**Background**

Many living rooms have their television in a corner, where an ordinary low cabinet wastes floor and shows its cables. We want a corner television cabinet, painted white with a dark wood top, that is sold flat and built at home. We expect to sell 3,000 a year. We are a painted-furniture works with a small metal-casting shop.

**Goals**

- Carry a 65-inch television: 40 kg, 1,450 mm wide, with feet up to 1,250 mm apart and 300 mm deep.
- Hold a receiver 440 mm wide, 165 mm high and 400 mm deep in the open. Players behind closed doors must still obey an infrared remote control.
- Give closed storage with movable shelves, and two drawers that open by at least 150 mm.
- Show no hinges on the front. Doors open to at least 110 degrees, with a pull of 10 to 30 N.

**Constraints**

- Height 600 to 750 mm. Depth at most 620 mm, so that it can be carried through a 700 mm doorway once built. Mass at most 75 kg.
- The sides towards the walls should run parallel to them in a square corner.
- Each shelf and the receiver's place carry 8 kg, and each drawer 4 kg. No shelf may sag by more than 1/200 of its length over the years.
- An open door must bear a push of 50 N at its free edge, against the end of its swing.
- Empty, with everything open, the cabinet must not fall at a forward pull of 200 N on the top. It will be tested to EN 14749.
- Plugs 40 mm across must pass out at the back. Floors may be 5 mm out of level.
- Two adults build it with a screwdriver; only the wall fixing may need a drill.
- Works cost at most €220, packed.
- Our router reaches a board only from above, so each further face costs a set-up.

The designer's answer:

**Cutting the corners off**

The television is 1,450 mm wide, so I make the top 1,524 mm, which leaves 37 mm at each end. A plain rectangle of that width and 555 mm depth would touch the walls with its rear corners. Cutting those corners back, so that the top's ends are only 300 mm long, lets the cabinet go 255 mm further into the corner. The plan therefore has six sides: a front, two short ends, two angled backs and a flat rear.

The brief wants the angled sides parallel to the walls, at 45 degrees to the front. The top can have that from the same blank: a rear edge 1,014 mm long puts its angled edges at 45 degrees, where one of 850 mm would leave them at 37 and the rear corners about 58 mm off the walls. I can't give it to the case so cheaply. With the depth limit of 620 mm, the case can be about 577 mm deep. A 45-degree back from there, running from a divider to the end panel 419 mm further out, leaves an end only 158 mm deep and 203 mm of room at the drawer's outer slide. A stroke of 150 mm needs more than that from a simple slide, which opens by about 70% of its length. Alternatively, I can keep deeper ends and let the 45-degree back stop short of the divider, but its loose corner then needs another post on each side. That works against the cost.

So each back runs straight from end panel to divider, at 32 degrees, and a light cleat on each divider is enough to take its inner edge. The top covers the wedge that this leaves at each wall.

**Three bays and four uprights**

The heights add up from the floor: 48 mm to the bottom panel's face, 386 mm of door opening, an 18 mm rail or floor, 185 mm for drawers and receiver, an 18 mm rail, the 25 mm top and 0.5 mm of veneer. That makes 680.5 mm. The centre bay is 600 mm wide, with an open place for the receiver over two glass doors, which let the remote control through. Each outer bay has a drawer over a panel door.

Case panels are 18 mm MDF, which takes a 15 mm cam fitting and paints well. Using 25 mm board throughout the case and shelves would add about 14 kg (1.84 m² × 7 mm + 0.54 m² × 10 mm, at 750 kg/m³) and break the mass limit. Only the top is 25 mm. With 500 N in the middle of its 618 mm span, the bending stress is 500 × 618 / 4 over 527 × 25² / 6, about 1.4 MPa, which is low for MDF. Solid mahogany would cost far more, so the top has 0.5 mm of mahogany veneer and a dark sealed edge.

The longest loose shelf is 596 mm. At 15 mm thick, with 90 N on it and its own 31 N, it sags about 0.85 mm. Creep may triple that to 2.6 mm, against 3.0 allowed. This takes MDF with a modulus of 3,000 MPa, which must be specified: with 2,200, the least for ordinary board, the sag would be about 3.5 mm. At 12 mm even the stiffer board would reach about 4.7 mm. The shelves lie on angle supports at one of three heights, 64 mm apart. A side shelf has a fifth support under its rear corner, in a cleat on the divider.

**Doors without hinges**

Butt hinges show their knuckles. Cup hinges need a 35 mm bore about 5 mm from the edge, but the glass door's stile has only 37 mm of flat rear face beside the pane's rebate. I therefore hang all four doors on 6 mm steel pins at top and bottom, 20 mm in from the side of the opening. The lower pin stands in a flanged nylon socket, and the upper one is sprung so that the buyer can press it in. The heel's chamfered corner sweeps a radius of 18.8 mm, so it clears the opening's side by 1.2 mm.

The swing ends at 131.5 degrees, when the door's face meets the edge of its opening. That stop works on a short lever. A push of 50 N, 351 mm from the pins, gives 50 × 351 / 20, about 877 N at the stop. Less the push itself, each pin takes 414 N, or 5.8 MPa under a socket 8 mm across and 9 mm deep in the wood. The pivots' shanks and upper sockets therefore sit in beech: the glass doors' stiles, a stile glued to each panel door, the rails under the drawers and a lipping on the media floor. The lower sockets sit in the bottom panel, 9 mm from its front edge, with the front plinth glued on to back them.

A 2 kg magnet behind the top of each door is both catch and stop. It holds with 19.6 N at almost the knob's distance from the pins, so a pull of 19 to 20 N opens the door.

The 4 mm tempered panes are bevelled and sit in a soft rubber channel, held by beads pinned with brads.

**Drawers against a slanted back**

At the outer slide's face, the angled back leaves 278 mm behind the case's front. A 250 mm slide, starting at 20 mm, ends at 270; a 300 mm slide doesn't fit. The stock two-rail slide opens by 175 mm. A bearer on the end panel brings it flush with the post. The drawer boxes are 15 mm plywood with 6 mm bottoms.

**Making it**

Sheet parts are sawn or routed, with their edge holes bored in a jig. The top's holes are all in its underside, so it is turned over only for its rounded edge. The bottom, dividers, drawer sides, drawer fronts and panel doors are worked on both faces, so each takes a second set-up. Drawer fronts and door panels are routed from one board, with V-lines where a frame's joints would be, which saves separate frames. The top and back rails, posts, plinth, bearers, cleats and beads are planed pine; beech is kept for the glass doors' frames and the pieces that hold pivots, upper sockets and catches. The 18,000 knobs a year justify a mould, so we cast them in zinc and then drill and tap them M4.

We buy the slides, pivots, sockets, catches, panes, channel, cams, dowels, screws, shelf supports, straps and the eight M6 glides. With the brief's loads the cabinet weighs about 145 kg (65 + 40 + 4 × 8 + 2 × 4), or 18 kg a glide on average. If only four touch, that is 36 kg each, against a rating of 40 kg, so all eight must be set down.

**A frame that must not be lifted**

The buyer lays the uprights, media floor and drawer rails on their fronts, on 25 mm packing strips that allow for the top's overhang, and locks the cams from the middle outward. The small drawer rails can't carry the ends, so the frame stays there until the top and then the base are pushed on and locked. Two people then tip up the closed case. Shelves and backs follow, and the screwed-on backs stop it from racking. Doors and drawers go in last, and the straps are screwed to the walls.

**Against the brief**

- Television: the top is 1,524 mm wide and 437 mm deep at feet 1,250 mm apart; met. It is rated at 500 N; strength to be tested.
- Receiver: the opening is 600 x 185 mm and the bay 512 mm deep; met. Remote control through glass: met.
- Height 680.5 mm and depth 555 mm: met. Mass: about 65 kg by estimate; to be weighed.
- Sides parallel to the walls: met by the top's edges, missed by the backs, at 32 degrees. Question to the buyer: are backs at 45 degrees worth another post on each side? The posts' joints and the drawers' room beside them would have to be worked out; the model doesn't have them.
- Shelves and receiver's place rated at 90 N, drawers at 50 N: to be tested. Sag: 2.6 mm of 3.0 by calculation, with the stiffer MDF; to be tested.
- Drawer stroke 175 mm: met.
- No hinges on show: met. Swing 131.5 degrees: met for each door alone, but a panel door can strike a glass door that stands wide open. The glass doors need a stop near 110 degrees, which isn't in the model yet. Opening pull 19 to 20 N: to be tested.
- Push on an open door: to be tested. There is no stay to soften the stop, so the MDF round the lower sockets must first be checked by calculation for the 414 N.
- Tipping: I estimate that the empty, open cabinet tips at about 160 N. Standing free it misses the 200 N, so it depends on both wall straps, and the instructions must forbid its use without them. The straps' screws have still to be sized for the pull. To be tested, with EN 14749.
- Cable holes 50 mm and levelling 6 mm: met.
- Building with a screwdriver: met, apart from the wall fixing; the drawer fronts' dowels also need glue, so a small bottle goes in the box.
- Cost: not costed, so the €220 isn't shown; parts, work and packing must be priced before release. Veneer on the top only, painted pine, one-piece fronts and two-rail slides serve it.

I also want trials of the cam bolts' 11 mm threads, the sockets' press fit and the veneer's movement on its MDF core.

design.py (build123d, millimetres) builds the pieces and their assembly, and ends with product, the parts list, where each made piece names the folder of its shop programs. Its other words: bodies: what moves as one, the first standing still; joins: how the copies of a body hold; joints: a tree, each at 0 in the pose drawn; stops: copies that meet at the end of a range; order: each copy with the way it comes from, and how far; show: about six seconds of the product at work; carries: the load of its use; yearly: how many are made in a year; spec: the ratings, loads, sizes and flows of such a product. Part 1 of 2:

FILE: design.py
"""Corner TV cabinet, ready to assemble: two drawers, two panel doors and two glass doors.

x runs along the front, y back from the face of the case, z up. Handed pieces are drawn for one side and mirrored.
"""
from math import atan, cos, degrees, radians, sin, tan

from build123d import *


UP, DOWN, LEFT, RIGHT, FRONT, BACK = (0, 0, 1), (0, 0, -1), (-1, 0, 0), (1, 0, 0), (0, -1, 0), (0, 1, 0)
SIDES = {"left": -1, "right": 1}

# Top
WIDTH, HEIGHT, DEPTH = 1524, 680, 555
TOP_T, OVERHANG = 25, 25
TOP_END, TOP_REAR = 300, 1014  # lengths of its short ends and of its rear edge, which put the edges between them at 45 degrees
COVE_IN, COVE_H, COVE_R, NOSE_R, CORNER_R = 14, 12, 8, 3, 4
VENEER_T = 0.5

# Case; heights on the uprights count from the bottom panel's face
BOARD = 18  # square edges are sanded off by 0.4 before painting, and drawn sharp
THIN = 4  # the backs
MID = BOARD / 2
DECK = 48  # floor to the bottom panel's face
UNDER = DECK - BOARD
UPRIGHT_H = HEIGHT - TOP_T - DECK
CASE_X = WIDTH / 2 - OVERHANG
END_X = CASE_X - BOARD
POST_W = 45
POST_X = CASE_X - POST_W
BAY_X = 300  # half the centre opening
DIVIDER_X = BAY_X + BOARD
SIDE_BAY = POST_X - DIVIDER_X
END_D, BACK_ANGLE = 250, 32  # each angled back runs from an end panel to a divider
SLOPE = tan(radians(BACK_ANGLE))
CASE_D = END_D + (CASE_X - DIVIDER_X) * SLOPE
OPENING_H = 386  # of the doors
RAIL_Z = OPENING_H + MID
TOP_RAIL_W, RAIL_W, LIPPING_W, BACK_RAIL_L = 30, 60, 40, 380
BEARER_T = POST_W - BOARD
BEARER_Z, BEARER_H, BEARER_L = 376, 70, 242  # its length on the end panel
SLACK = 0.5  # at each end of what must drop in between other pieces
CLEAT_W, CLEAT_Y = 22, 470
CLEAT_SECTION = [(0, 0), (CLEAT_W, 0), (CLEAT_W, CASE_D - CLEAT_Y - CLEAT_W * SLOPE), (0, CASE_D - CLEAT_Y)]
CABLE_D, CABLE_Z = 50, 477
LOW_CABLE_Z = (95, 287)  # one for each shelf space
CUTTER_R = 3  # left in the hidden corners of notches and grooves
STRAP_L, STRAP_W, STRAP_T = 250, 16, 1.5  # wall straps against tipping

# Plinth
PLINTH_OUT, PLINTH_BEVEL = 18, 10
LEDGE, REAR_PLINTH_W = 26, 40
GLIDE_H = 4  # floor to the plinth
GLIDE_D, GLIDE_M, GLIDE_STUD = 20, 6, 16  # each screws out by 6 to level the case
NUT_D, NUT_L, NUT_FLANGE, NUT_T, NUT_GRIP = 8, 10, 19, 1, 0.1  # M6 knock-in nuts, NUT_D over their ribs
GLIDE_IN = (LEDGE - PLINTH_OUT) / 2  # the middle of the plinth
FRONT_GLIDE_X, END_GLIDE_Y, REAR_GLIDE_X = (DIVIDER_X, POST_X), 160, 280

# Shelves
SHELF_T, SHELF_Y, SHELF_PLAY = 15, 45, 2
PIN_D, PIN_Z, PIN_PITCH = 5, 190, 64
PIN_PLATE_W, PIN_PLATE_H, PIN_PLATE_T, PIN_LEDGE = 12, 19, 1.5, 14
PIN_ROWS = (PIN_Z - PIN_PITCH, PIN_Z, PIN_Z + PIN_PITCH)
CENTRE_PIN_Y, SIDE_PIN_Y, END_PIN_Y = (68, 470), (53, 435), (53, 235)
SHELF_Z = DECK + PIN_Z

# Fronts
GAP, EASE = 3, 1  # round each front; the chamfer on its edges
FRAME, RECESS = 42, 5
FRONT_W = SIDE_BAY - 2 * GAP
DOOR_H = OPENING_H - 2 * GAP
DRAWER_H = UPRIGHT_H - OPENING_H - 2 * BOARD - 2 * GAP
PIVOT_IN = 20  # from the side of the opening
HEEL = PIVOT_IN - GAP
DOOR_STILE = FRAME + EASE  # of the panel doors, up to the V-line
GLASS_W = BAY_X - 1.5 * GAP
STILE, REBATE_W, REBATE_D = 45, 8, 12
DOOR_RAIL_L = GLASS_W - 2 * STILE
PANE_W, PANE_H = GLASS_W - 2 * (STILE - REBATE_W), DOOR_H - 2 * (STILE - REBATE_W)  # the rebate's opening
PANE_BEVEL, PANE_BEVEL_D = 18, 1.5
PANE_T, PANE_PLAY, GASKET_T, GASKET_SQUEEZE = 4, 2, 1.5, 0.2  # GASKET_T: each wall of the channel as squeezed
PANE_LAP = REBATE_W - PANE_PLAY
GASKET_SLOT = PANE_T - PANE_BEVEL_D * (PANE_BEVEL - PANE_LAP) / PANE_BEVEL  # the channel grips the glass on its bevel, where it is thinner
GASKET_WALL = GASKET_T + GASKET_SQUEEZE
GASKET_W = GASKET_SLOT + 2 * GASKET_WALL
BEAD_T = REBATE_D - GASKET_SLOT - 2 * GASKET_T
BEAD_Y, PANE_Y = MID - BEAD_T / 2, MID - BEAD_T - GASKET_T - PANE_T / 2
GASKET_Y = MID - BEAD_T - GASKET_T - GASKET_SLOT / 2
RELIEF_IN = 2  # the cutter runs this near to each corner of the rebate, so that the beads fit in
BRAD_L, BRAD_PILOT, LONG_BRADS, SHORT_BRADS = 20, 1, (-120, -40, 40, 120), (-60, 60)  # clear of the knob's screw
KNOB_IN = STILE / 2
KNOB_D, KNOB_L, KNOB_FOOT, KNOB_NECK, KNOB_BUTTON, KNOB_UNDER = 30, 22, 12, 8, 16, 16
KNOB_THREAD, KNOB_PITCH, KNOB_THREAD_L, KNOB_BORE_L = 4, 0.7, 14, 18.5  # M4
PANEL_OPEN = {"left": 127, "right": 125}
GLASS_OPEN = {"left": 128, "right": 114}
DOOR_STOP = 180 - 2 * degrees(atan(MID / PIVOT_IN))  # the door's face meets the edge of its opening

# Slides: two-rail ball slide 27 x 250, on 4 mm screws with heads under 2 high
SLIDE_H, SLIDE_L, SLIDE_T, SLIDE_TRAVEL = 27, 250, 10, 175
SLIDE_STEEL, SLIDE_INNER_H, SLIDE_BALL = 1, 19.8, 3.5
CASE_RAIL_HOLES, DRAWER_RAIL_HOLES = (37, 133, 229), (35, 125, 215)
SLIDE_Z = 426
SLIDE_SET_BACK, BUFFER_L = 2, 6  # the drawer shuts on the slides' buffers, with its front clear of the rails
SLIDE_Y = BOARD + SLIDE_SET_BACK
SLIDE_HOLE, SLIDE_SCREW = 4.3, 13

# Drawer box; heights count from its lower edge
BOX_T, BOX_H, BOX_SLIDE_Z = 15, 132, 12
BOX_PLAY = 0.5  # a side, of which paint takes half: the slides take up a narrow box but bind on a wide one
BOX_X = SIDE_BAY / 2 - SLIDE_T - BOX_PLAY
BOX_IN = BOX_X - BOX_T
BOX_Z = SLIDE_Z - BOX_SLIDE_Z
BOX_FRONT_Z = (OPENING_H + UPRIGHT_H) / 2 - BOX_Z  # middle of the drawer front
BOX_BACK_Y = 228
BOX_BOTTOM_T, GROOVE_Z, GROOVE_W, GROOVE_D = 6, 24, 6.5, 6
BOX_FIX_Z = (48, 112)  # dowels in front, screws behind

# Cam fittings 15 x 13 with 34 mm bolts, and dowels 8 x 30 and 6 x 30
CAM_D, CAM_H, CAM_B, CAM_PLAY, CAM_LOCK = 15, 13, 34, 0.2, 90
DOWEL_D, SMALL_DOWEL_D, DOWEL_L, DOWEL_FACE = 8, 6, 30, 12  # DOWEL_FACE: the length in a board's face
DIVIDER_CAM_Y, END_CAM_Y = (72, 478), (60, 215)
DIVIDER_DOWEL_Y, END_DOWEL_Y = (104, 446), (92, 183)
FLOOR_CAM_Y, FLOOR_DOWEL_Y, RAIL_CAM_Y = (80, 440), (112, 408), 45
POST_DOWEL_Z = (80, UPRIGHT_H / 2, UPRIGHT_H - 80)
STILE_DOWEL_Z = (18, 30)  # from the door's top and bottom
DOOR_DOWEL_Z, LIPPING_DOWEL_X = (-120, 0, 120), (-240, -80, 80, 240)

# Pivots and their sockets
PIVOT_D, PIVOT_PLAY, PIVOT_REACH, PIVOT_GUIDE = 6, 0.3, 8, 14
PIVOT_NECK, PIVOT_LAND, PIVOT_NOSE = 5.3, 3.5, 1.5  # the lower pin bears on a short land, so that the door can go in tilted
SLEEVE_D, SLEEVE_L, SLEEVE_FLOOR, SLEEVE_GRIP = 8, 40, 2, 0.1  # shanks and sockets measure SLEEVE_D over their ribs
SOCKET_L, FLANGE_D, FLANGE_T = 10, 12, 1
RELEASE_D, DOOR_TILT = 3, 4.5  # with a nail through the hole over it, the sprung pin is pushed back and the door tilts out

# Magnetic catch 40 x 13 x 15 with an oval strike plate 32 x 14
CATCH_L, CATCH_W, CATCH_H, CATCH_BLOCK, CATCH_EAR, CATCH_HOLES, CATCH_PROUD, POLE_H, POLE_Z = 40, 13, 15, 20, 3, 30, 0.8, 8, 9.5
STRIKE_L, STRIKE_W, STRIKE_T, STRIKE_DROP = 32, 14, 1.5, 9  # STRIKE_DROP: from the door's top
STRIKE_Z = DOOR_H / 2 - STRIKE_DROP
PANEL_STRIKE_IN = 30  # from the free edge
CATCH_Y = BOARD + STRIKE_T
CATCH_MID = (CATCH_W + CATCH_PROUD) / 2
RAIL_CATCH_X, FLOOR_CATCH_X = GAP + PANEL_STRIKE_IN, GAP / 2 + KNOB_IN

# Screws
LONG_SCREW, SHORT_SCREW, SCREW_CLEAR, SCREW_HEAD = 40, 35, 4.5, 8  # 4 mm wood screws
PAN_SCREW, CATCH_SCREW, STRIKE_SCREW = 18, 16, 12
PLINTH_SCREW_X, PLINTH_SCREW_Y, PLINTH_SCREW_IN = (-630, -210, 210, 630), (40, 200), 13
REAR_PLINTH_SCREW_X = (-250, 0, 250)
TOP_RAIL_SCREW_X = (-630, -210, 210, 630)
BEARER_SCREWS = [(y, 24) for y in (85, 185)]  # from its front end and lower edge
BACK_RAIL_SCREW_X = (-160, 160)
BACK_SCREW_Z, BACK_SCREW_X = (80, UPRIGHT_H / 2, UPRIGHT_H - 80), (-130, 130)  # up each back's sides; along its top and foot
ANGLED_L = (CASE_X - DIVIDER_X) / cos(radians(BACK_ANGLE))
ANGLED_START = 2.5  # keeps its corner inside the end panel's face
ANGLED_END_S, ANGLED_CLEAT_S = 9, ANGLED_L - 14  # along the angled back, from the end panel
ANGLED_FOOT_S = [ANGLED_L / 2 + x for x in BACK_SCREW_X]
ANGLED_OUT = (sin(radians(BACK_ANGLE)), cos(radians(BACK_ANGLE)), 0)

LOW = (Align.MIN,) * 3
STAND = (Align.CENTER, Align.CENTER, Align.MIN)
FROM_FRONT = (Align.CENTER, Align.MIN, Align.MIN)


def facing(points, way):
    """Places at the points, with z along way."""
    return [Plane(p, z_dir=way).location for p in points]


def mirrored(points):
    return [(s * x, *rest) for s in (-1, 1) for x, *rest in points]


def hexagon(half, front, end, rear_half, rear):
    return [(-half, front), (half, front), (half, end), (rear_half, rear), (-rear_half, rear), (-half, end)]


def on_angled(s, z, x0=0, y0=0):
    """A point on the inner face of the right angled back, s from the end panel, counted from x0, y0."""
    return (CASE_X - s * ANGLED_OUT[1] - x0, END_D + s * ANGLED_OUT[0] - y0, z)


def drill(points, face, d, depth):
    with Locations(*facing(points, face)):
        Hole(d / 2, depth)


def countersink(points, face, depth):
    with Locations(*facing(points, face)):
        CounterSinkHole(SCREW_CLEAR / 2, SCREW_HEAD / 2, depth, 90)


def pilot(points, face, screw_d, reach):
    drill(points, face, round(0.7 * screw_d, 1), round(reach + 1))


def face_dowels(points, face, d=DOWEL_D):
    drill(points, face, d, DOWEL_FACE + 0.5)


def edge_dowels(points, face, d=DOWEL_D):
    drill(points, face, d, DOWEL_L - DOWEL_FACE + 1.5)


def bolt_holes(points, face):
    drill(points, face, 5, 12)


def cam_holes(points, edge, face):
    """The bolt's way in from the edge, and the cam's bore in the face."""
    drill(points, edge, 8, CAM_B)
    drill([Vector(p) - Vector(edge) * CAM_B + Vector(face) * MID for p in points], face, CAM_D + CAM_PLAY, CAM_H + 0.5)


def pin_holes(x, ys, face):
    drill([(x, y, z) for y in ys for z in PIN_ROWS], face, PIN_D, 9.5)


def socket_holes(points, face):
    drill(points, face, SLEEVE_D - SLEEVE_GRIP, SOCKET_L)


def upper_socket_holes(points):
    socket_holes(points, DOWN)
    drill(points, DOWN, RELEASE_D, BOARD)


def glide_holes(points):
    drill(points, DOWN, NUT_D - NUT_GRIP, GLIDE_STUD + 2)


def catch_screws(x, z):
    return [(x + s * CATCH_HOLES / 2, CATCH_Y + CATCH_MID, z) for s in (-1, 1)]


def upright_points(divider_y, end_y, z):
    """Points on the mid-planes of all four uprights."""
    return mirrored([(BAY_X + MID, y, z) for y in divider_y] + [(END_X + MID, y, z) for y in end_y])


def plinth_screws(z):
    return ([(x, PLINTH_SCREW_IN, z) for x in PLINTH_SCREW_X] + mirrored([(CASE_X - PLINTH_SCREW_IN, y, z) for y in PLINTH_SCREW_Y])
            + [(x, CASE_D - REAR_PLINTH_W / 2, z) for x in REAR_PLINTH_SCREW_X])


# ---- Case

TOP_OUTLINE = hexagon(WIDTH / 2, -OVERHANG, TOP_END - OVERHANG, TOP_REAR / 2, DEPTH - OVERHANG)
BACK_RAILS = [Pos(Y=CASE_D)] + [Pos(s * (CASE_X + DIVIDER_X) / 2, (END_D + CASE_D) / 2) * Rot(Z=-s * BACK_ANGLE) for s in (-1, 1)]


def top_screws(z):
    return ([(x, TOP_RAIL_W / 2, z) for x in TOP_RAIL_SCREW_X]
            + [(rail * Pos(x, -TOP_RAIL_W / 2, z)).position for rail in BACK_RAILS for x in BACK_RAIL_SCREW_X])


def make_top():
    with BuildPart() as top:  # the core; its moulded edge is sealed and toned dark
        with BuildSketch(Plane.XY.offset(COVE_H)):
            Polygon(*TOP_OUTLINE, align=None)
            fillet(vertices(), CORNER_R)
        extrude(amount=TOP_T - COVE_H)
        fillet(faces().sort_by(Axis.Z)[-1].edges(), NOSE_R)
        chamfer(faces().sort_by(Axis.Z)[0].edges(), EASE)
        with BuildSketch():
            Polygon(*TOP_OUTLINE, align=None)
            offset(amount=-COVE_IN, kind=Kind.INTERSECTION)
        extrude(amount=COVE_H)
        fillet(faces().filter_by(Plane.XY).sort_by(Axis.Z)[1].inner_wires()[0].edges(), COVE_R)
        bolt_holes(upright_points(DIVIDER_CAM_Y, END_CAM_Y, 0), DOWN)
        face_dowels(upright_points(DIVIDER_DOWEL_Y, END_DOWEL_Y, 0), DOWN)
        pilot(top_screws(0), DOWN, 4, SHORT_SCREW - BOARD)
    return top.part


def make_veneer():
    with BuildPart() as veneer:  # spliced leaves, pressed on the core; the edge is sanded into the nose, and drawn square
        with BuildSketch():
            Polygon(*TOP_OUTLINE, align=None)
            offset(amount=-NOSE_R, kind=Kind.INTERSECTION)
            fillet(vertices(), CORNER_R - NOSE_R)
        extrude(amount=VENEER_T)
    return veneer.part


def make_top_rail():
    with BuildPart() as rail:
        Box(2 * (POST_X - SLACK), TOP_RAIL_W, BOARD, align=FROM_FRONT)
        countersink([(x, TOP_RAIL_W / 2, 0) for x in TOP_RAIL_SCREW_X], DOWN, BOARD)
    return rail.part


def make_back_rail():
    with BuildPart() as rail:  # under the top; takes the upper edge of a back
        Box(BACK_RAIL_L, TOP_RAIL_W, BOARD, align=(Align.CENTER, Align.MAX, Align.MIN))
        countersink([(x, -TOP_RAIL_W / 2, 0) for x in BACK_RAIL_SCREW_X], DOWN, BOARD)
        pilot([(x, 0, MID) for x in BACK_SCREW_X], BACK, 3.5, PAN_SCREW - THIN)
    return rail.part


def make_bottom():
    with BuildPart() as bottom:
        with BuildSketch():
            Polygon(*hexagon(CASE_X, 0, END_D, DIVIDER_X, CASE_D), align=None)
        extrude(amount=BOARD)
        bolt_holes(upright_points(DIVIDER_CAM_Y, END_CAM_Y, BOARD), UP)
        face_dowels(upright_points(DIVIDER_DOWEL_Y, END_DOWEL_Y, BOARD), UP)
        socket_holes(mirrored([(BAY_X - PIVOT_IN, MID, BOARD), (POST_X - PIVOT_IN, MID, BOARD)]), UP)
        pilot(plinth_screws(0), DOWN, 4, LONG_SCREW - (UNDER - GLIDE_H))
        pilot([(x, CASE_D, MID) for x in BACK_SCREW_X], BACK, 3.5, PAN_SCREW - THIN)
        for side in (-1, 1):
            points = [on_angled(s, MID) for s in ANGLED_FOOT_S]
            pilot([(side * x, y, z) for x, y, z in points], (side * ANGLED_OUT[0], ANGLED_OUT[1], 0), 3.5, PAN_SCREW - THIN)
    return bottom.part


def plinth_section(plane):
    """The bevelled face stands outside the case, and the bottom panel lies on the ledge."""
    high, ledge = DECK - GLIDE_H, UNDER - GLIDE_H
    with BuildSketch(plane) as section:
        Polygon((-PLINTH_OUT, 0), (LEDGE, 0), (LEDGE, ledge), (0, ledge), (0, high), (PLINTH_BEVEL - PLINTH_OUT, high),
                (-PLINTH_OUT, high - PLINTH_BEVEL), align=None)
    return section.sketch


def make_front_plinth():
    with BuildPart() as plinth:
        extrude(plinth_section(Plane.YZ), amount=CASE_X + PLINTH_OUT, both=True)
        for s in (-1, 1):
            split(bisect_by=Plane((s * CASE_X, 0, 0), z_dir=(-s, -1, 0)))
        countersink([(x, PLINTH_SCREW_IN, 0) for x in PLINTH_SCREW_X], DOWN, UNDER)
        glide_holes(mirrored([(x, GLIDE_IN, 0) for x in FRONT_GLIDE_X]))
    return plinth.part


def make_left_plinth():
    with BuildPart() as plinth:
        extrude(plinth_section(Plane.XZ.offset(-END_D)), amount=END_D + PLINTH_OUT, dir=FRONT)
        split(bisect_by=Plane((0, 0, 0), z_dir=(-1, 1, 0)))
        countersink([(PLINTH_SCREW_IN, y, 0) for y in PLINTH_SCREW_Y], DOWN, UNDER)
        glide_holes([(GLIDE_IN, END_GLIDE_Y, 0)])
    return plinth.part


def make_right_plinth():
    return mirror(make_left_plinth(), Plane.YZ)


def make_rear_plinth():
    with BuildPart() as plinth:  # under the dividers' rear ends
        Box(2 * DIVIDER_X, REAR_PLINTH_W, UNDER - GLIDE_H, align=STAND)
        countersink([(x, 0, 0) for x in REAR_PLINTH_SCREW_X], DOWN, UNDER)
        glide_holes(mirrored([(REAR_GLIDE_X, 0, 0)]))
    return plinth.part


def upright_joints(cam_y, dowel_y):
    for z, edge in ((0, DOWN), (UPRIGHT_H, UP)):
        cam_holes([(MID, y, z) for y in cam_y], edge, LEFT)
        edge_dowels([(MID, y, z) for y in dowel_y], edge)


def make_right_divider():
    notch, step = TOP_RAIL_W + CUTTER_R, UPRIGHT_H - BOARD - SLACK
    with BuildPart() as divider:
        with BuildSketch(Plane.YZ):
            Polygon((0, 0), (CASE_D, 0), (CASE_D, UPRIGHT_H), (notch, UPRIGHT_H), (notch, step), (0, step), align=None)
            fillet(vertices().sort_by_distance((notch, step))[0], CUTTER_R)
        extrude(amount=BOARD)
        upright_joints(DIVIDER_CAM_Y, DIVIDER_DOWEL_Y)
        bolt_holes([(0, y, RAIL_Z) for y in FLOOR_CAM_Y], LEFT)
        face_dowels([(0, y, RAIL_Z) for y in FLOOR_DOWEL_Y], LEFT)
        pin_holes(0, CENTRE_PIN_Y, LEFT)
        bolt_holes([(BOARD, RAIL_CAM_Y, RAIL_Z)], RIGHT)
        face_dowels([(BOARD, MID, RAIL_Z)], RIGHT)
        pin_holes(BOARD, SIDE_PIN_Y, RIGHT)
        pilot([(BOARD, SLIDE_Y + y, SLIDE_Z) for y in CASE_RAIL_HOLES], RIGHT, 4, SLIDE_SCREW - SLIDE_STEEL)
        pilot([(BOARD, CLEAT_Y + CLEAT_W / 2, z) for z in BACK_SCREW_Z], RIGHT, 4, SHORT_SCREW - CLEAT_W)
        pilot([(MID, CASE_D, z) for z in BACK_SCREW_Z], BACK, 3.5, PAN_SCREW - THIN)
    return divider.part


def make_left_divider():
    return mirror(make_right_divider(), Plane.YZ)


def make_right_cleat():
    """Rear post on the divider; the angled back is screwed to its bevel, and a fifth pin in its face carries the side shelf's corner."""
    with BuildPart() as cleat:
        with BuildSketch():
            Polygon(*CLEAT_SECTION, align=None)
        extrude(amount=UPRIGHT_H)
        countersink([(CLEAT_W, CLEAT_W / 2, z) for z in BACK_SCREW_Z], RIGHT, CLEAT_W)
        pilot([on_angled(ANGLED_CLEAT_S, z, DIVIDER_X, CLEAT_Y) for z in BACK_SCREW_Z], ANGLED_OUT, 3.5, PAN_SCREW - THIN)
        pin_holes(CLEAT_W / 2, [0], FRONT)
    return cleat.part


def make_left_cleat():
    return mirror(make_right_cleat(), Plane.YZ)

def make_right_end():
    with BuildPart() as end:
        with BuildSketch():
            Polygon((0, BOARD), (BOARD, BOARD), (BOARD, END_D), (0, END_D + BOARD * SLOPE), align=None)
        extrude(amount=UPRIGHT_H)
        upright_joints(END_CAM_Y, END_DOWEL_Y)
        edge_dowels([(MID, BOARD, z) for z in POST_DOWEL_Z], FRONT)
        pin_holes(0, END_PIN_Y, LEFT)
        pilot([(0, BOARD + y, BEARER_Z + z) for y, z in BEARER_SCREWS], LEFT, 4, LONG_SCREW - BEARER_T)
        pilot([on_angled(ANGLED_END_S, z, END_X) for z in BACK_SCREW_Z], ANGLED_OUT, 3.5, PAN_SCREW - THIN)
    return end.part


def make_left_end():
    return mirror(make_right_end(), Plane.YZ)

def make_right_post():
    with BuildPart() as post:
        Box(POST_W, BOARD, UPRIGHT_H, align=LOW)
        face_dowels([(POST_W - MID, BOARD, z) for z in POST_DOWEL_Z], BACK)
        edge_dowels([(0, MID, RAIL_Z)], LEFT)
    return post.part


def make_left_post():
    return mirror(make_right_post(), Plane.YZ)


def make_right_bearer():
    with BuildPart() as bearer:  # brings the slide flush with the post
        with BuildSketch():  # its rear end follows the angled back
            Polygon((0, 0), (BEARER_T, 0), (BEARER_T, BEARER_L), (0, BEARER_L + BEARER_T * SLOPE), align=None)
        extrude(amount=BEARER_H)
        countersink([(0, y, z) for y, z in BEARER_SCREWS], LEFT, BEARER_T)
        bolt_holes([(0, RAIL_CAM_Y - BOARD, RAIL_Z - BEARER_Z)], LEFT)
        pilot([(0, SLIDE_SET_BACK + y, SLIDE_Z - BEARER_Z) for y in CASE_RAIL_HOLES], LEFT, 4, SLIDE_SCREW - SLIDE_STEEL)
    return bearer.part


def make_left_bearer():
    return mirror(make_right_bearer(), Plane.YZ)


def make_media_floor():
    with BuildPart() as floor:
        with Locations((0, LIPPING_W, 0)):
            Box(2 * BAY_X, CASE_D - LIPPING_W, BOARD, align=FROM_FRONT)
        edge_dowels([(x, LIPPING_W, MID) for x in LIPPING_DOWEL_X], FRONT)
        for s in (-1, 1):
            cam_holes([(s * BAY_X, y, MID) for y in FLOOR_CAM_Y], (s, 0, 0), DOWN)
            edge_dowels([(s * BAY_X, y, MID) for y in FLOOR_DOWEL_Y], (s, 0, 0))
        pilot([(x, CASE_D, MID) for x in BACK_SCREW_X], BACK, 3.5, PAN_SCREW - THIN)
    return floor.part


def make_floor_lipping():
    with BuildPart() as lipping:  # hardwood front edge of the media floor, for the glass doors' sockets; its joint is painted over
        Box(2 * BAY_X, LIPPING_W, BOARD, align=FROM_FRONT)
        face_dowels([(x, LIPPING_W, MID) for x in LIPPING_DOWEL_X], BACK)
        upper_socket_holes(mirrored([(BAY_X - PIVOT_IN, MID, 0)]))
        pilot(mirrored(catch_screws(FLOOR_CATCH_X, 0)), DOWN, 3, CATCH_SCREW - CATCH_EAR)
    return lipping.part


def make_right_rail():
    with BuildPart() as rail:
        Box(SIDE_BAY, RAIL_W, BOARD, align=LOW)
        cam_holes([(0, RAIL_CAM_Y, MID)], LEFT, DOWN)
        cam_holes([(SIDE_BAY, RAIL_CAM_Y, MID)], RIGHT, DOWN)
        edge_dowels([(0, MID, MID)], LEFT)
        face_dowels([(SIDE_BAY, MID, MID)], RIGHT)  # short, to clear the pivot
        upper_socket_holes([(SIDE_BAY - PIVOT_IN, MID, 0)])
        pilot(catch_screws(RAIL_CATCH_X, 0), DOWN, 3, CATCH_SCREW - CATCH_EAR)
    return rail.part


def make_left_rail():
    return mirror(make_right_rail(), Plane.YZ)


BACK_EDGE_Z = (-MID, UPRIGHT_H - MID)  # into the bottom panel and the back rails
ANGLED_SCREWS = [(s, z) for s in (ANGLED_END_S, ANGLED_CLEAT_S) for z in BACK_SCREW_Z] + [(s, z) for s in ANGLED_FOOT_S for z in BACK_EDGE_Z]
REAR_SCREWS = mirrored([(BAY_X + MID, z) for z in BACK_SCREW_Z]) + [(x, z) for x in BACK_SCREW_X for z in (*BACK_EDGE_Z, RAIL_Z)]


def make_angled_back():
    with BuildPart() as back:
        with BuildSketch(Plane.XZ):
            with Locations((ANGLED_START, -BOARD)):
                Rectangle(ANGLED_L - ANGLED_START - SLACK, UPRIGHT_H + BOARD - SLACK, align=Align.MIN)
        extrude(amount=THIN / 2, both=True)
        drill([(s, THIN / 2, z) for s, z in ANGLED_SCREWS], BACK, 4, THIN)
    return back.part


def make_rear_panel():
    with BuildPart() as panel:
        with Locations((0, 0, -BOARD)):
            Box(2 * DIVIDER_X, THIN, UPRIGHT_H + BOARD - SLACK, align=FROM_FRONT)
        drill([(0, THIN, z) for z in (CABLE_Z, *LOW_CABLE_Z)], BACK, CABLE_D, THIN)
        drill([(x, THIN, z) for x, z in REAR_SCREWS], BACK, 4, THIN)
    return panel.part


def make_centre_shelf():
    with BuildPart() as shelf:
        Box(2 * (BAY_X - SHELF_PLAY), CASE_D - SHELF_Y - SHELF_PLAY, SHELF_T, align=(Align.CENTER, Align.MIN, Align.CENTER))
    return shelf.part


def make_side_shelf():
    wide, deep = END_X - DIVIDER_X - 2 * SHELF_PLAY, CLEAT_Y - SHELF_Y - SHELF_PLAY
    short = END_D + BOARD * SLOPE - SHELF_Y - SHELF_PLAY
    with BuildPart() as shelf:
        with BuildSketch():
            Polygon((0, 0), (wide, 0), (wide, short), (wide - (deep - short) / SLOPE, deep), (0, deep), align=None)
        extrude(amount=SHELF_T / 2, both=True)
    return shelf.part


# ---- Drawers and doors

def framed_front(width, height):
    """A one-piece front about its middle: a sunk field with a bevel, and V-lines where stiles and rails would meet."""
    with BuildPart() as front:
        Box(width, BOARD, height)
        chamfer(faces().sort_by(Axis.Y)[0].edges(), EASE)
        with BuildSketch(Plane.XZ.offset(MID)):
            Rectangle(width - 2 * FRAME, height - 2 * FRAME)
        extrude(amount=-RECESS, taper=45, mode=Mode.SUBTRACT)
        with BuildSketch():
            with Locations(*mirrored([(width / 2 - FRAME - EASE, -MID)])):
                RegularPolygon(EASE, 4)
        extrude(amount=height / 2, both=True, mode=Mode.SUBTRACT)
    return front.part


def make_drawer_front():
    with BuildPart() as front:
        add(framed_front(FRONT_W, DRAWER_H))
        with BuildSketch(Plane.XZ.offset(-MID)):
            with Locations((0, GROOVE_Z - BOX_FRONT_Z)):
                RectangleRounded(2 * (BOX_IN + GROOVE_D + CUTTER_R), GROOVE_W, CUTTER_R)
        extrude(amount=GROOVE_D, mode=Mode.SUBTRACT)
        face_dowels(mirrored([(BOX_X - BOX_T / 2, MID, z - BOX_FRONT_Z) for z in BOX_FIX_Z]), BACK, SMALL_DOWEL_D)
        drill([(0, MID, 0)], BACK, SCREW_CLEAR, BOARD)
    return front.part


def make_right_drawer_side():
    with BuildPart() as side:
        Box(BOX_T, SLIDE_L, BOX_H, align=LOW)
        with Locations((0, 0, GROOVE_Z - GROOVE_W / 2)):
            Box(GROOVE_D, SLIDE_L, GROOVE_W, align=LOW, mode=Mode.SUBTRACT)
        edge_dowels([(BOX_T / 2, 0, z) for z in BOX_FIX_Z], FRONT, SMALL_DOWEL_D)
        countersink([(BOX_T, BOX_BACK_Y, z) for z in BOX_FIX_Z], RIGHT, BOX_T)
        pilot([(BOX_T, SLIDE_SET_BACK + y, BOX_SLIDE_Z) for y in DRAWER_RAIL_HOLES], RIGHT, 4, SLIDE_SCREW - SLIDE_STEEL - BOX_PLAY)
    return side.part


def make_left_drawer_side():
    return mirror(make_right_drawer_side(), Plane.YZ)


def make_drawer_back():
    with BuildPart() as back:
        Box(2 * BOX_IN, BOX_T, BOX_H, align=STAND)
        with Locations((0, -BOX_T / 2, GROOVE_Z - GROOVE_W / 2)):
            Box(2 * BOX_IN, GROOVE_D, GROOVE_W, align=FROM_FRONT, mode=Mode.SUBTRACT)
        for s in (-1, 1):
            pilot([(s * BOX_IN, 0, z) for z in BOX_FIX_Z], (s, 0, 0), 4, LONG_SCREW - BOX_T)
    return back.part


BOTTOM_LAP = GROOVE_D - 0.5


def make_drawer_bottom():
    with BuildPart() as bottom:
        Box(2 * (BOX_IN + BOTTOM_LAP), BOX_BACK_Y - BOX_T / 2 + 2 * BOTTOM_LAP, BOX_BOTTOM_T, align=FROM_FRONT)
    return bottom.part


def sleeve_holes(x):
    for s in (-1, 1):
        drill([(x, 0, s * DOOR_H / 2)], (0, 0, s), SLEEVE_D - SLEEVE_GRIP, SLEEVE_L + 1)


def make_door_stile():
    with BuildPart() as bar:  # hardwood edge of a panel door, for its pivots; the joint lies in the V-line
        Box(DOOR_STILE, BOARD, DOOR_H, align=(Align.MIN, Align.CENTER, Align.CENTER))
        chamfer(faces().sort_by(Axis.Y)[0].edges(), EASE)
        sleeve_holes(HEEL)
        face_dowels([(DOOR_STILE, RECESS / 2, z) for z in DOOR_DOWEL_Z], RIGHT, SMALL_DOWEL_D)
    return bar.part


def make_left_door():
    joint = DOOR_STILE - FRONT_W / 2
    with BuildPart() as door:
        add(framed_front(FRONT_W, DOOR_H))  # the outer face matches the drawer fronts
        split(bisect_by=Plane.YZ.offset(joint))
        edge_dowels([(joint, RECESS / 2, z) for z in DOOR_DOWEL_Z], LEFT, SMALL_DOWEL_D)
        drill([(FRONT_W / 2 - KNOB_IN, MID, 0)], BACK, SCREW_CLEAR, BOARD)
        pilot([(FRONT_W / 2 - PANEL_STRIKE_IN, MID, STRIKE_Z)], BACK, 3, STRIKE_SCREW - STRIKE_T)
    return door.part


def make_right_door():
    return mirror(make_left_door(), Plane.YZ)


def frame_bar(length):
    """Stock of the glass doors' frames: along z, outer edge at x = 0, face to -y."""
    with BuildPart() as bar:
        Box(STILE, BOARD, length, align=(Align.MIN, Align.CENTER, Align.CENTER))
        chamfer(faces().sort_by(Axis.Y)[0].edges().filter_by(Axis.Z), EASE)
    return bar.part


def brad_pilots(brads):
    drill([(STILE - REBATE_W, BEAD_Y, z) for z in brads], RIGHT, BRAD_PILOT, BRAD_L / 2)


def stile():
    with BuildPart() as bar:
        add(frame_bar(DOOR_H))
        with BuildSketch(Plane.XZ.offset(-MID)):
            with Locations((STILE, 0)):
                Rectangle(2 * REBATE_W, PANE_H)
            with Locations(*[(STILE - REBATE_W + RELIEF_IN, s * (PANE_H / 2 - RELIEF_IN)) for s in (-1, 1)]):
                Circle(CUTTER_R)
        extrude(amount=REBATE_D, mode=Mode.SUBTRACT)
        face_dowels([(STILE, 0, s * (DOOR_H / 2 - z)) for s in (-1, 1) for z in STILE_DOWEL_Z], RIGHT, SMALL_DOWEL_D)
        brad_pilots(LONG_BRADS)
    return bar.part


def make_hinge_stile():
    with BuildPart() as bar:
        add(stile())
        sleeve_holes(HEEL)
    return bar.part


def make_right_lock_stile():
    with BuildPart() as bar:
        add(stile())
        drill([(KNOB_IN, MID, 0)], BACK, SCREW_CLEAR, BOARD)
        pilot([(KNOB_IN, MID, STRIKE_Z)], BACK, 3, STRIKE_SCREW - STRIKE_T)
    return bar.part


def make_left_lock_stile():
    return mirror(make_right_lock_stile(), Plane.YZ)


def make_door_rail():
    with BuildPart() as rail:
        add(frame_bar(DOOR_RAIL_L))
        with Locations((STILE, MID, 0)):
            Box(2 * REBATE_W, 2 * REBATE_D, DOOR_RAIL_L, mode=Mode.SUBTRACT)
        for s in (-1, 1):
            edge_dowels([(x, 0, s * DOOR_RAIL_L / 2) for x in STILE_DOWEL_Z], (0, 0, s), SMALL_DOWEL_D)
        brad_pilots(SHORT_BRADS)
    return rail.part


def bead(length, brads):
    with BuildPart() as strip:
        Box(REBATE_W, BEAD_T, length)
        drill([(REBATE_W / 2, 0, z) for z in brads], RIGHT, BRAD_PILOT, REBATE_W)
    return strip.part


def make_long_bead():
    return bead(PANE_H - SLACK, LONG_BRADS)


def make_short_bead():
    return bead(PANE_W - 2 * REBATE_W - SLACK, SHORT_BRADS)


def knob_blank():
    foot, neck, rim, button = KNOB_FOOT / 2, KNOB_NECK / 2, KNOB_D / 2, KNOB_BUTTON / 2
    with BuildPart() as knob:
        with BuildSketch(Plane.XZ):
            with BuildLine():
                Polyline((0, KNOB_L), (0, 0), (foot, 0), (foot, 1.5))
                ThreePointArc((foot, 1.5), (neck + 0.6, 4), (neck, 7))
                Line((neck, 7), (neck, KNOB_UNDER - 2))
                RadiusArc((neck, KNOB_UNDER - 2), (neck + 2, KNOB_UNDER), 2.2)
                Line((neck + 2, KNOB_UNDER), (rim - 1.5, KNOB_UNDER + 0.5))
                ThreePointArc((rim - 1.5, KNOB_UNDER + 0.5), (rim, KNOB_UNDER + 2), (rim - 1.5, KNOB_UNDER + 3.5))
                Polyline((rim - 1.5, KNOB_UNDER + 3.5), (button + 0.6, KNOB_L - 1.6), (button, KNOB_L - 1))
                TangentArc((0, KNOB_L), (button, KNOB_L - 1), tangent=(1, 0))
            make_face()
        revolve(axis=Axis.Z)
    return knob.part


def make_knob():
    with BuildPart() as knob:
        add(knob_blank())
        drill([(0, 0, 0)], DOWN, KNOB_THREAD - KNOB_PITCH, KNOB_BORE_L)
        drill([(0, 0, 0)], DOWN, KNOB_THREAD, KNOB_THREAD_L)
    return knob.part


# ---- Bought parts

def turned(*outline):
    """A round part from its half outline of (radius, z)."""
    with BuildPart() as part:
        with BuildSketch(Plane.XZ):
            Polygon((0, outline[0][1]), *outline, (0, outline[-1][1]), align=None)
        revolve(axis=Axis.Z)
    return part.part


def recessed(screw, top, d):
    with BuildPart() as part:
        add(screw)
        with Locations((0, 0, top)):
            Box(d, d / 4, d, mode=Mode.SUBTRACT)
            Box(d / 4, d, d, mode=Mode.SUBTRACT)
    return part.part


def make_wood_screw(d, length):
    return recessed(turned((0.04 * d, -length), (d / 2, 1.2 * d - length), (d / 2, -d / 2), (d, 0)), 0, d)


def make_pan_screw(d, length, head, high):
    return recessed(turned((0.1 * d, -length), (d / 2, 0.8 * d - length), (d / 2, 0), (head / 2, 0), (head / 2, high / 2), (head / 3, high)), high, d)


def make_brad():
    return turned((0.06, -BRAD_L), (0.6, 1.9 - BRAD_L), (0.6, -1.3), (0.9, -0.6), (0.9, 0))


def make_knob_screw(length):
    return recessed(turned((1.6, -length), (2, 0.5 - length), (2, 0), (4, 0), (4, 1.4), (2.5, 3.1)), 3.1, 4)


def make_dowel(d):
    end = DOWEL_L / 2
    with BuildPart() as dowel:
        with BuildSketch():
            Circle(d / 2)
            with PolarLocations(d / 2, 2 * d, start_angle=90 / d):  # flutes let the glue out
                Circle(0.4, mode=Mode.SUBTRACT)
        extrude(amount=end, both=True)
        add(turned((d / 2 - 1, -end), (d / 2 + 1, 2 - end), (d / 2 + 1, end - 2), (d / 2 - 1, end)), mode=Mode.INTERSECT)
    return dowel.part


def make_cam_bolt():
    under = CAM_B - 4.1  # the face that the cam pulls on
    return recessed(turned((2.2, -11), (3.1, -9), (3.1, 0), (3.75, 0), (3.75, 1.5), (3, 1.5), (3, under - 5), (2, under - 4), (2, under),
                           (3.4, under + 0.5), (3.4, under + 1.7), (2.6, under + 2.5)), under + 2.5, 3.6)


def make_cam():
    with BuildPart() as cam:
        with Locations((0, 0, -CAM_H)):
            Cylinder(CAM_D / 2, CAM_H, align=STAND)
        with Locations((1.1, 0, -CAM_H)):  # off-centre track, which draws the bolt's head in
            Cylinder(5, CAM_H - 3, align=STAND, mode=Mode.SUBTRACT)
        with BuildSketch(Plane.XZ):  # slot for the bolt's neck
            with Locations((CAM_D * 0.45, -MID)):
                Rectangle(CAM_D / 2, 4.6)
        revolve(axis=Axis.Z, revolution_arc=200, mode=Mode.SUBTRACT)
        with BuildSketch(Plane.YZ):  # mouth, open below
            with Locations((0, -CAM_H)):
                SlotCenterToCenter(2 * (CAM_H - MID), 7.4, rotation=90)
        extrude(amount=CAM_D, mode=Mode.SUBTRACT)
        Box(7.5, 1.3, 4.4, mode=Mode.SUBTRACT)
        Box(1.3, 7.5, 4.4, mode=Mode.SUBTRACT)
    return cam.part


def make_shelf_pin():
    """An angle on a pin: x is up, and the shelf lies on the ledge."""
    with BuildPart() as support:
        with Locations((-SHELF_T / 2 - PIN_PLATE_T, 0, 0)):
            Box(PIN_PLATE_H, PIN_PLATE_W, PIN_PLATE_T, align=(Align.MIN, Align.CENTER, Align.MIN))
            Box(PIN_PLATE_T, PIN_PLATE_W, PIN_LEDGE, align=(Align.MIN, Align.CENTER, Align.MIN))
        fillet(edges().filter_by(Axis.Z).group_by(Axis.X)[-1], 3)
        add(turned((PIN_D / 2 - 0.5, -7.5), (PIN_D / 2, -7), (PIN_D / 2, 0)))
    return support.part


def make_glide_stud():
    r = GLIDE_M / 2
    return turned((GLIDE_M, -2), (GLIDE_M, -0.8), (r, -0.8), (r, GLIDE_STUD - 0.6), (r - 0.6, GLIDE_STUD))


def make_glide():
    with BuildPart() as base:  # moulded round the stud's head
        add(turned((GLIDE_D / 2 - 1, NUT_T - GLIDE_H), (GLIDE_D / 2, NUT_T - GLIDE_H + 1), (GLIDE_D / 2, 0)))
        add(make_glide_stud(), mode=Mode.SUBTRACT)
    return base.part


def make_glide_nut():
    with BuildPart() as nut:  # the load presses its flange on to the wood
        add(turned((NUT_D / 2 - 0.3, NUT_T - NUT_L), (NUT_D / 2, NUT_T - NUT_L + 0.5), (NUT_D / 2, 0), (NUT_FLANGE / 2, 0), (NUT_FLANGE / 2, NUT_T)))
        Hole(GLIDE_M / 2)
    return nut.part


def make_wall_strap():
    """Hangs from a screw in a back rail; the buyer screws its other end to the wall."""
    span = STRAP_L - STRAP_W
    with BuildPart() as strap:
        with BuildSketch():
            with Locations((span / 2, 0)):
                SlotCenterToCenter(span, STRAP_W)
            with Locations((0, 0), (span, 0)):
                Circle(2, mode=Mode.SUBTRACT)
        extrude(amount=STRAP_T)
    return strap.part


PIVOT_TIP = GAP + PIVOT_REACH  # pivots have the door's edge at z = 0 and point to +z


def pivot_shank(collar):
    return (SLEEVE_D / 2 - 0.5, -SLEEVE_L), (SLEEVE_D / 2, 1 - SLEEVE_L), (SLEEVE_D / 2, 0), (FLANGE_D / 2, 0), (FLANGE_D / 2, collar)


def make_lower_pivot():
    collar, land = GAP - FLANGE_T, PIVOT_TIP - PIVOT_NOSE
    return turned(*pivot_shank(collar), (PIVOT_NECK / 2, collar), (PIVOT_D / 2, land - PIVOT_LAND), (PIVOT_D / 2, land), (PIVOT_D / 2 - 0.5, PIVOT_TIP))


def make_pivot_sleeve():
    bore = PIVOT_D / 2 + 0.03
    return turned(*pivot_shank(FLANGE_T), (bore, FLANGE_T), (bore, SLEEVE_FLOOR - SLEEVE_L))

def make_pivot_pin():
    return turned((PIVOT_D / 2, -PIVOT_GUIDE), (PIVOT_D / 2, PIVOT_TIP - 1), (PIVOT_D / 2 - 0.5, PIVOT_TIP))


def make_pivot_spring():
    """The unit's coil, between the sleeve's floor and the pin."""
    with BuildPart() as spring:
        with Locations((0, 0, SLEEVE_FLOOR - SLEEVE_L)):
            Cylinder(PIVOT_D / 2 - 0.2, SLEEVE_L - SLEEVE_FLOOR - PIVOT_GUIDE, align=STAND)
        Hole(PIVOT_D / 2 - 0.7)
    return spring.part


def make_socket():
    foot = FLANGE_T - SOCKET_L
    with BuildPart() as socket:
        add(turned((SLEEVE_D / 2 - 0.3, foot), (SLEEVE_D / 2, foot + 0.5), (SLEEVE_D / 2, 0), (FLANGE_D / 2, 0), (FLANGE_D / 2, FLANGE_T)))
        Hole((PIVOT_D + PIVOT_PLAY) / 2)
    return socket.part


def make_pane():
    with BuildPart() as pane:
        Box(PANE_W - 2 * PANE_PLAY, PANE_T, PANE_H - 2 * PANE_PLAY)
        face = faces().sort_by(Axis.Y)[0]
        chamfer(face.edges(), PANE_BEVEL, PANE_BEVEL_D, reference=face)
    return pane.part

def make_gasket():
    """A soft channel round the pane's edge, drawn free: it carries the pane, and the lip and the beads squeeze it."""
    with BuildPart() as gasket:
        Box(PANE_W, GASKET_W, PANE_H)
        Box(PANE_W - 2 * REBATE_W, GASKET_W, PANE_H - 2 * REBATE_W, mode=Mode.SUBTRACT)
        Box(PANE_W - 2 * PANE_PLAY, GASKET_SLOT, PANE_H - 2 * PANE_PLAY, mode=Mode.SUBTRACT)
    return gasket.part


def make_catch_housing():
    with BuildPart() as housing:
        with Locations((0, CATCH_MID, 0)):
            Box(CATCH_L, CATCH_W - CATCH_PROUD, CATCH_EAR, align=STAND)
            fillet(edges().filter_by(Axis.Z), 3)
            Box(CATCH_BLOCK, CATCH_W - CATCH_PROUD, CATCH_H, align=STAND)
        with BuildSketch():
            with Locations(*mirrored([(CATCH_HOLES / 2, CATCH_MID)])):
                SlotOverall(6, 3.5, rotation=90)
        extrude(amount=CATCH_EAR, mode=Mode.SUBTRACT)
        with Locations((0, 0, POLE_Z)):  # the magnet's pocket, with play so that the poles can settle on the strike
            Box(CATCH_BLOCK - 3.6, CATCH_W - 1.4, POLE_H + 0.4, align=(Align.CENTER, Align.MIN, Align.CENTER), mode=Mode.SUBTRACT)
    return housing.part


def make_catch_magnet():
    with BuildPart() as magnet:
        with Locations((0, 0, POLE_Z)):
            Box(CATCH_BLOCK - 4, CATCH_W - 2.2, POLE_H, align=(Align.CENTER, Align.MIN, Align.CENTER))
            Box(CATCH_BLOCK - 4, 2, POLE_H - 3, mode=Mode.SUBTRACT)  # the magnet lies back between its poles
    return magnet.part


def make_strike():
    with BuildPart() as strike:
        with BuildSketch(Plane.XZ):
            SlotOverall(STRIKE_L, STRIKE_W)
        extrude(amount=STRIKE_T)
        with Locations(*facing([(0, 0, 0)], BACK)):
            CounterSinkHole(1.7, 3, STRIKE_T, 90)
    return strike.part


def slide_rail(height, web, lip, turned_in, length, holes, ball):
    """A channel along -x from the slide's front end, with a ball track on each side."""
    with BuildPart() as rail:
        with BuildSketch(Plane.YZ):
            with Locations((0, (web + lip) / 2)):
                Rectangle(height, abs(lip - web))
                Rectangle(height - 2 * SLIDE_STEEL, abs(lip - web) - 2 * SLIDE_STEEL, mode=Mode.SUBTRACT)
            with Locations((0, lip)):
                Rectangle(height - 2 * (SLIDE_STEEL + turned_in), 3 * SLIDE_STEEL, mode=Mode.SUBTRACT)
            with Locations(*BALL_TRACKS):
                Circle(ball / 2, mode=Mode.SUBTRACT)
        extrude(amount=-length)
        with Locations(*[(-x, 0, web) for x in holes]):
            Hole(SLIDE_HOLE / 2, 2 * SLIDE_STEEL)
    return rail.part


BALL_TRACKS = mirrored([((SLIDE_H + SLIDE_INNER_H) / 4 - SLIDE_STEEL / 2, 5.8)])


def make_case_rail():
    with BuildPart() as rail:
        add(slide_rail(SLIDE_H, 0, SLIDE_T - 0.8, 1.5, SLIDE_L, CASE_RAIL_HOLES, SLIDE_BALL))
        with BuildSketch(Plane.YZ.offset(-4)):  # the rows of balls
            with Locations(*BALL_TRACKS):
                Circle(SLIDE_BALL / 2)
        extrude(amount=-SLIDE_L / 4)
        with Locations((SLIDE_STEEL / 2 - SLIDE_L, 0, 0)):  # rear stop
            Box(SLIDE_STEEL, SLIDE_INNER_H, SLIDE_T - 0.5, align=STAND)
    return rail.part


def make_slide_buffer():
    with BuildPart() as buffer:  # on the rear stop
        with Locations((SLIDE_STEEL + BUFFER_L / 2 - SLIDE_L, 0, SLIDE_STEEL)):
            Box(BUFFER_L, SLIDE_INNER_H, SLIDE_T - SLIDE_STEEL - 0.5, align=STAND)
    return buffer.part


def make_drawer_rail():
    return slide_rail(SLIDE_INNER_H, SLIDE_T, 3.2, 0, SLIDE_L - SLIDE_STEEL - BUFFER_L, DRAWER_RAIL_HOLES, SLIDE_BALL + 0.1)


# ---- Where the copies go, by sub-assembly

COPIES = {}  # piece: [(sub-assembly, place), ...]


def fit(piece, group, places):
    COPIES.setdefault(piece, []).extend((group, place) for place in places)


def placed(piece, shape):
    return [place * shape for _, place in COPIES[piece]]


def named(piece, *groups):
    return [f"{piece}-{n}" for n, (group, _) in enumerate(COPIES[piece], 1) if group in groups or not groups]


def place_of(copy):
    piece, _, n = copy.rpartition("-")
    return COPIES[piece][int(n) - 1][1]


def dowels(points, way):
    """Places of dowels that stand out of a board's face along way."""
    return [place * Pos(Z=DOWEL_L / 2 - DOWEL_FACE) for place in facing(points, way)]


def fit_cams(bolt_group, cam_group, points, way, face):
    """Bolts that stand out of a board along way, and their cams, turned tight, in the next board's face."""
    fit("Cam bolt", bolt_group, facing(points, way))
    centres = [Vector(p) + Vector(way) * CAM_B + Vector(face) * MID for p in points]
    fit("Cam", cam_group, [Plane(c, x_dir=-Vector(way), z_dir=face).location * Rot(Z=-CAM_LOCK) for c in centres])


def fit_opening(group, pivot_x, catch_x):
    """The case's part of a door's hardware."""
    z = DECK + OPENING_H
    fit("Socket", "base", [Pos(pivot_x, MID, DECK)])
    fit("Socket", group, facing([(pivot_x, MID, z)], DOWN))
    for piece in ("Catch housing", "Catch magnet"):
        fit(piece, group, [Pos(catch_x, CATCH_Y, z) * Rot(Y=180)])
    fit("Catch screw", group, facing(catch_screws(catch_x, z - CATCH_EAR), DOWN))


def fit_shelf_pins(group, x, ys, way):
    fit("Shelf pin", group, [Plane((x, y, SHELF_Z), x_dir=UP, z_dir=way).location for y in ys])


def slide_place(x, y, z, inward):
    return Plane((x, y, z), x_dir=FRONT, z_dir=inward).location


def lay_out_case(side, s):
    out, inward, end, divider = (s, 0, 0), (-s, 0, 0), f"{side} end", f"{side} divider"
    rail_z, slide_z, top_z = DECK + RAIL_Z, DECK + SLIDE_Z, DECK + UPRIGHT_H
    for group, z, way in (("base", DECK, UP), ("top", top_z, DOWN)):
        fit_cams(group, group, [(s * (BAY_X + MID), y, z) for y in DIVIDER_CAM_Y] + [(s * (END_X + MID), y, z) for y in END_CAM_Y], way, inward)
        fit("Dowel", group, dowels([p for p in upright_points(DIVIDER_DOWEL_Y, END_DOWEL_Y, z) if p[0] * s > 0], way))
    fit_cams(f"{side} floor", f"{side} floor", [(s * BAY_X, y, rail_z) for y in FLOOR_CAM_Y], inward, DOWN)
    fit("Dowel", f"{side} floor", dowels([(s * BAY_X, y, rail_z) for y in FLOOR_DOWEL_Y], inward))
    fit_cams(divider, divider, [(s * DIVIDER_X, RAIL_CAM_Y, rail_z)], out, DOWN)
    fit_cams(end, end, [(s * POST_X, RAIL_CAM_Y, rail_z)], inward, DOWN)
    for group, x, way in ((divider, DIVIDER_X, out), (end, POST_X, inward)):
        fit("Dowel", group, dowels([(s * x, MID, rail_z)], out))
        for piece in ("Case rail", "Slide buffer"):
            fit(piece, group, [slide_place(s * x, SLIDE_Y, slide_z, way)])
        fit("Slide screw", group, facing([(s * x + way[0] * SLIDE_STEEL, SLIDE_Y + y, slide_z) for y in CASE_RAIL_HOLES], way))
    fit("Dowel", f"{side} post", dowels([(s * (END_X + MID), BOARD, DECK + z) for z in POST_DOWEL_Z], BACK))
    fit("Long screw", end, facing([(s * POST_X, BOARD + y, DECK + BEARER_Z + z) for y, z in BEARER_SCREWS], inward))
    fit("Short screw", divider, facing([(s * (DIVIDER_X + CLEAT_W), CLEAT_Y + CLEAT_W / 2, DECK + z) for z in BACK_SCREW_Z], out))
    fit_opening("floor", s * (BAY_X - PIVOT_IN), s * FLOOR_CATCH_X)
    fit_opening(f"{side} rail", s * (POST_X - PIVOT_IN), s * (DIVIDER_X + RAIL_CATCH_X))
    fit_shelf_pins(f"{side} centre", s * BAY_X, CENTRE_PIN_Y, inward)
    fit_shelf_pins(divider, s * DIVIDER_X, SIDE_PIN_Y, out)
    fit_shelf_pins(divider, s * (DIVIDER_X + CLEAT_W / 2), [CLEAT_Y], FRONT)
    fit_shelf_pins(end, s * END_X, END_PIN_Y, inward)
    fit("Side shelf", side, [Pos(s * (DIVIDER_X + SHELF_PLAY), SHELF_Y, SHELF_Z) * Rot(Y=90 - 90 * s)])
    back = Pos(s * CASE_X, END_D, DECK) * Rot(Z=90 + s * (90 - BACK_ANGLE)) * Pos(Y=-s * THIN / 2)
    fit("Angled back", side, [back])
    *screws, strap = [back * Plane((a, -s * THIN / 2, z), x_dir=DOWN, z_dir=(0, -s, 0)).location for a, z in ANGLED_SCREWS]
    fit("Wall strap", side, [strap])
    fit("Pan screw", f"{side} back", [*screws, strap * Pos(Z=STRAP_T)])
    feet = [(x, GLIDE_IN) for x in FRONT_GLIDE_X] + [(CASE_X - GLIDE_IN, END_GLIDE_Y), (REAR_GLIDE_X, CASE_D - REAR_PLINTH_W / 2)]
    feet = [(s * x, y, GLIDE_H) for x, y in feet]
    fit("Glide nut", side, facing(feet, DOWN))
    for piece in ("Glide", "Glide stud"):
        fit(piece, "base", [Pos(foot) * Pos(Z=-NUT_T) for foot in feet])
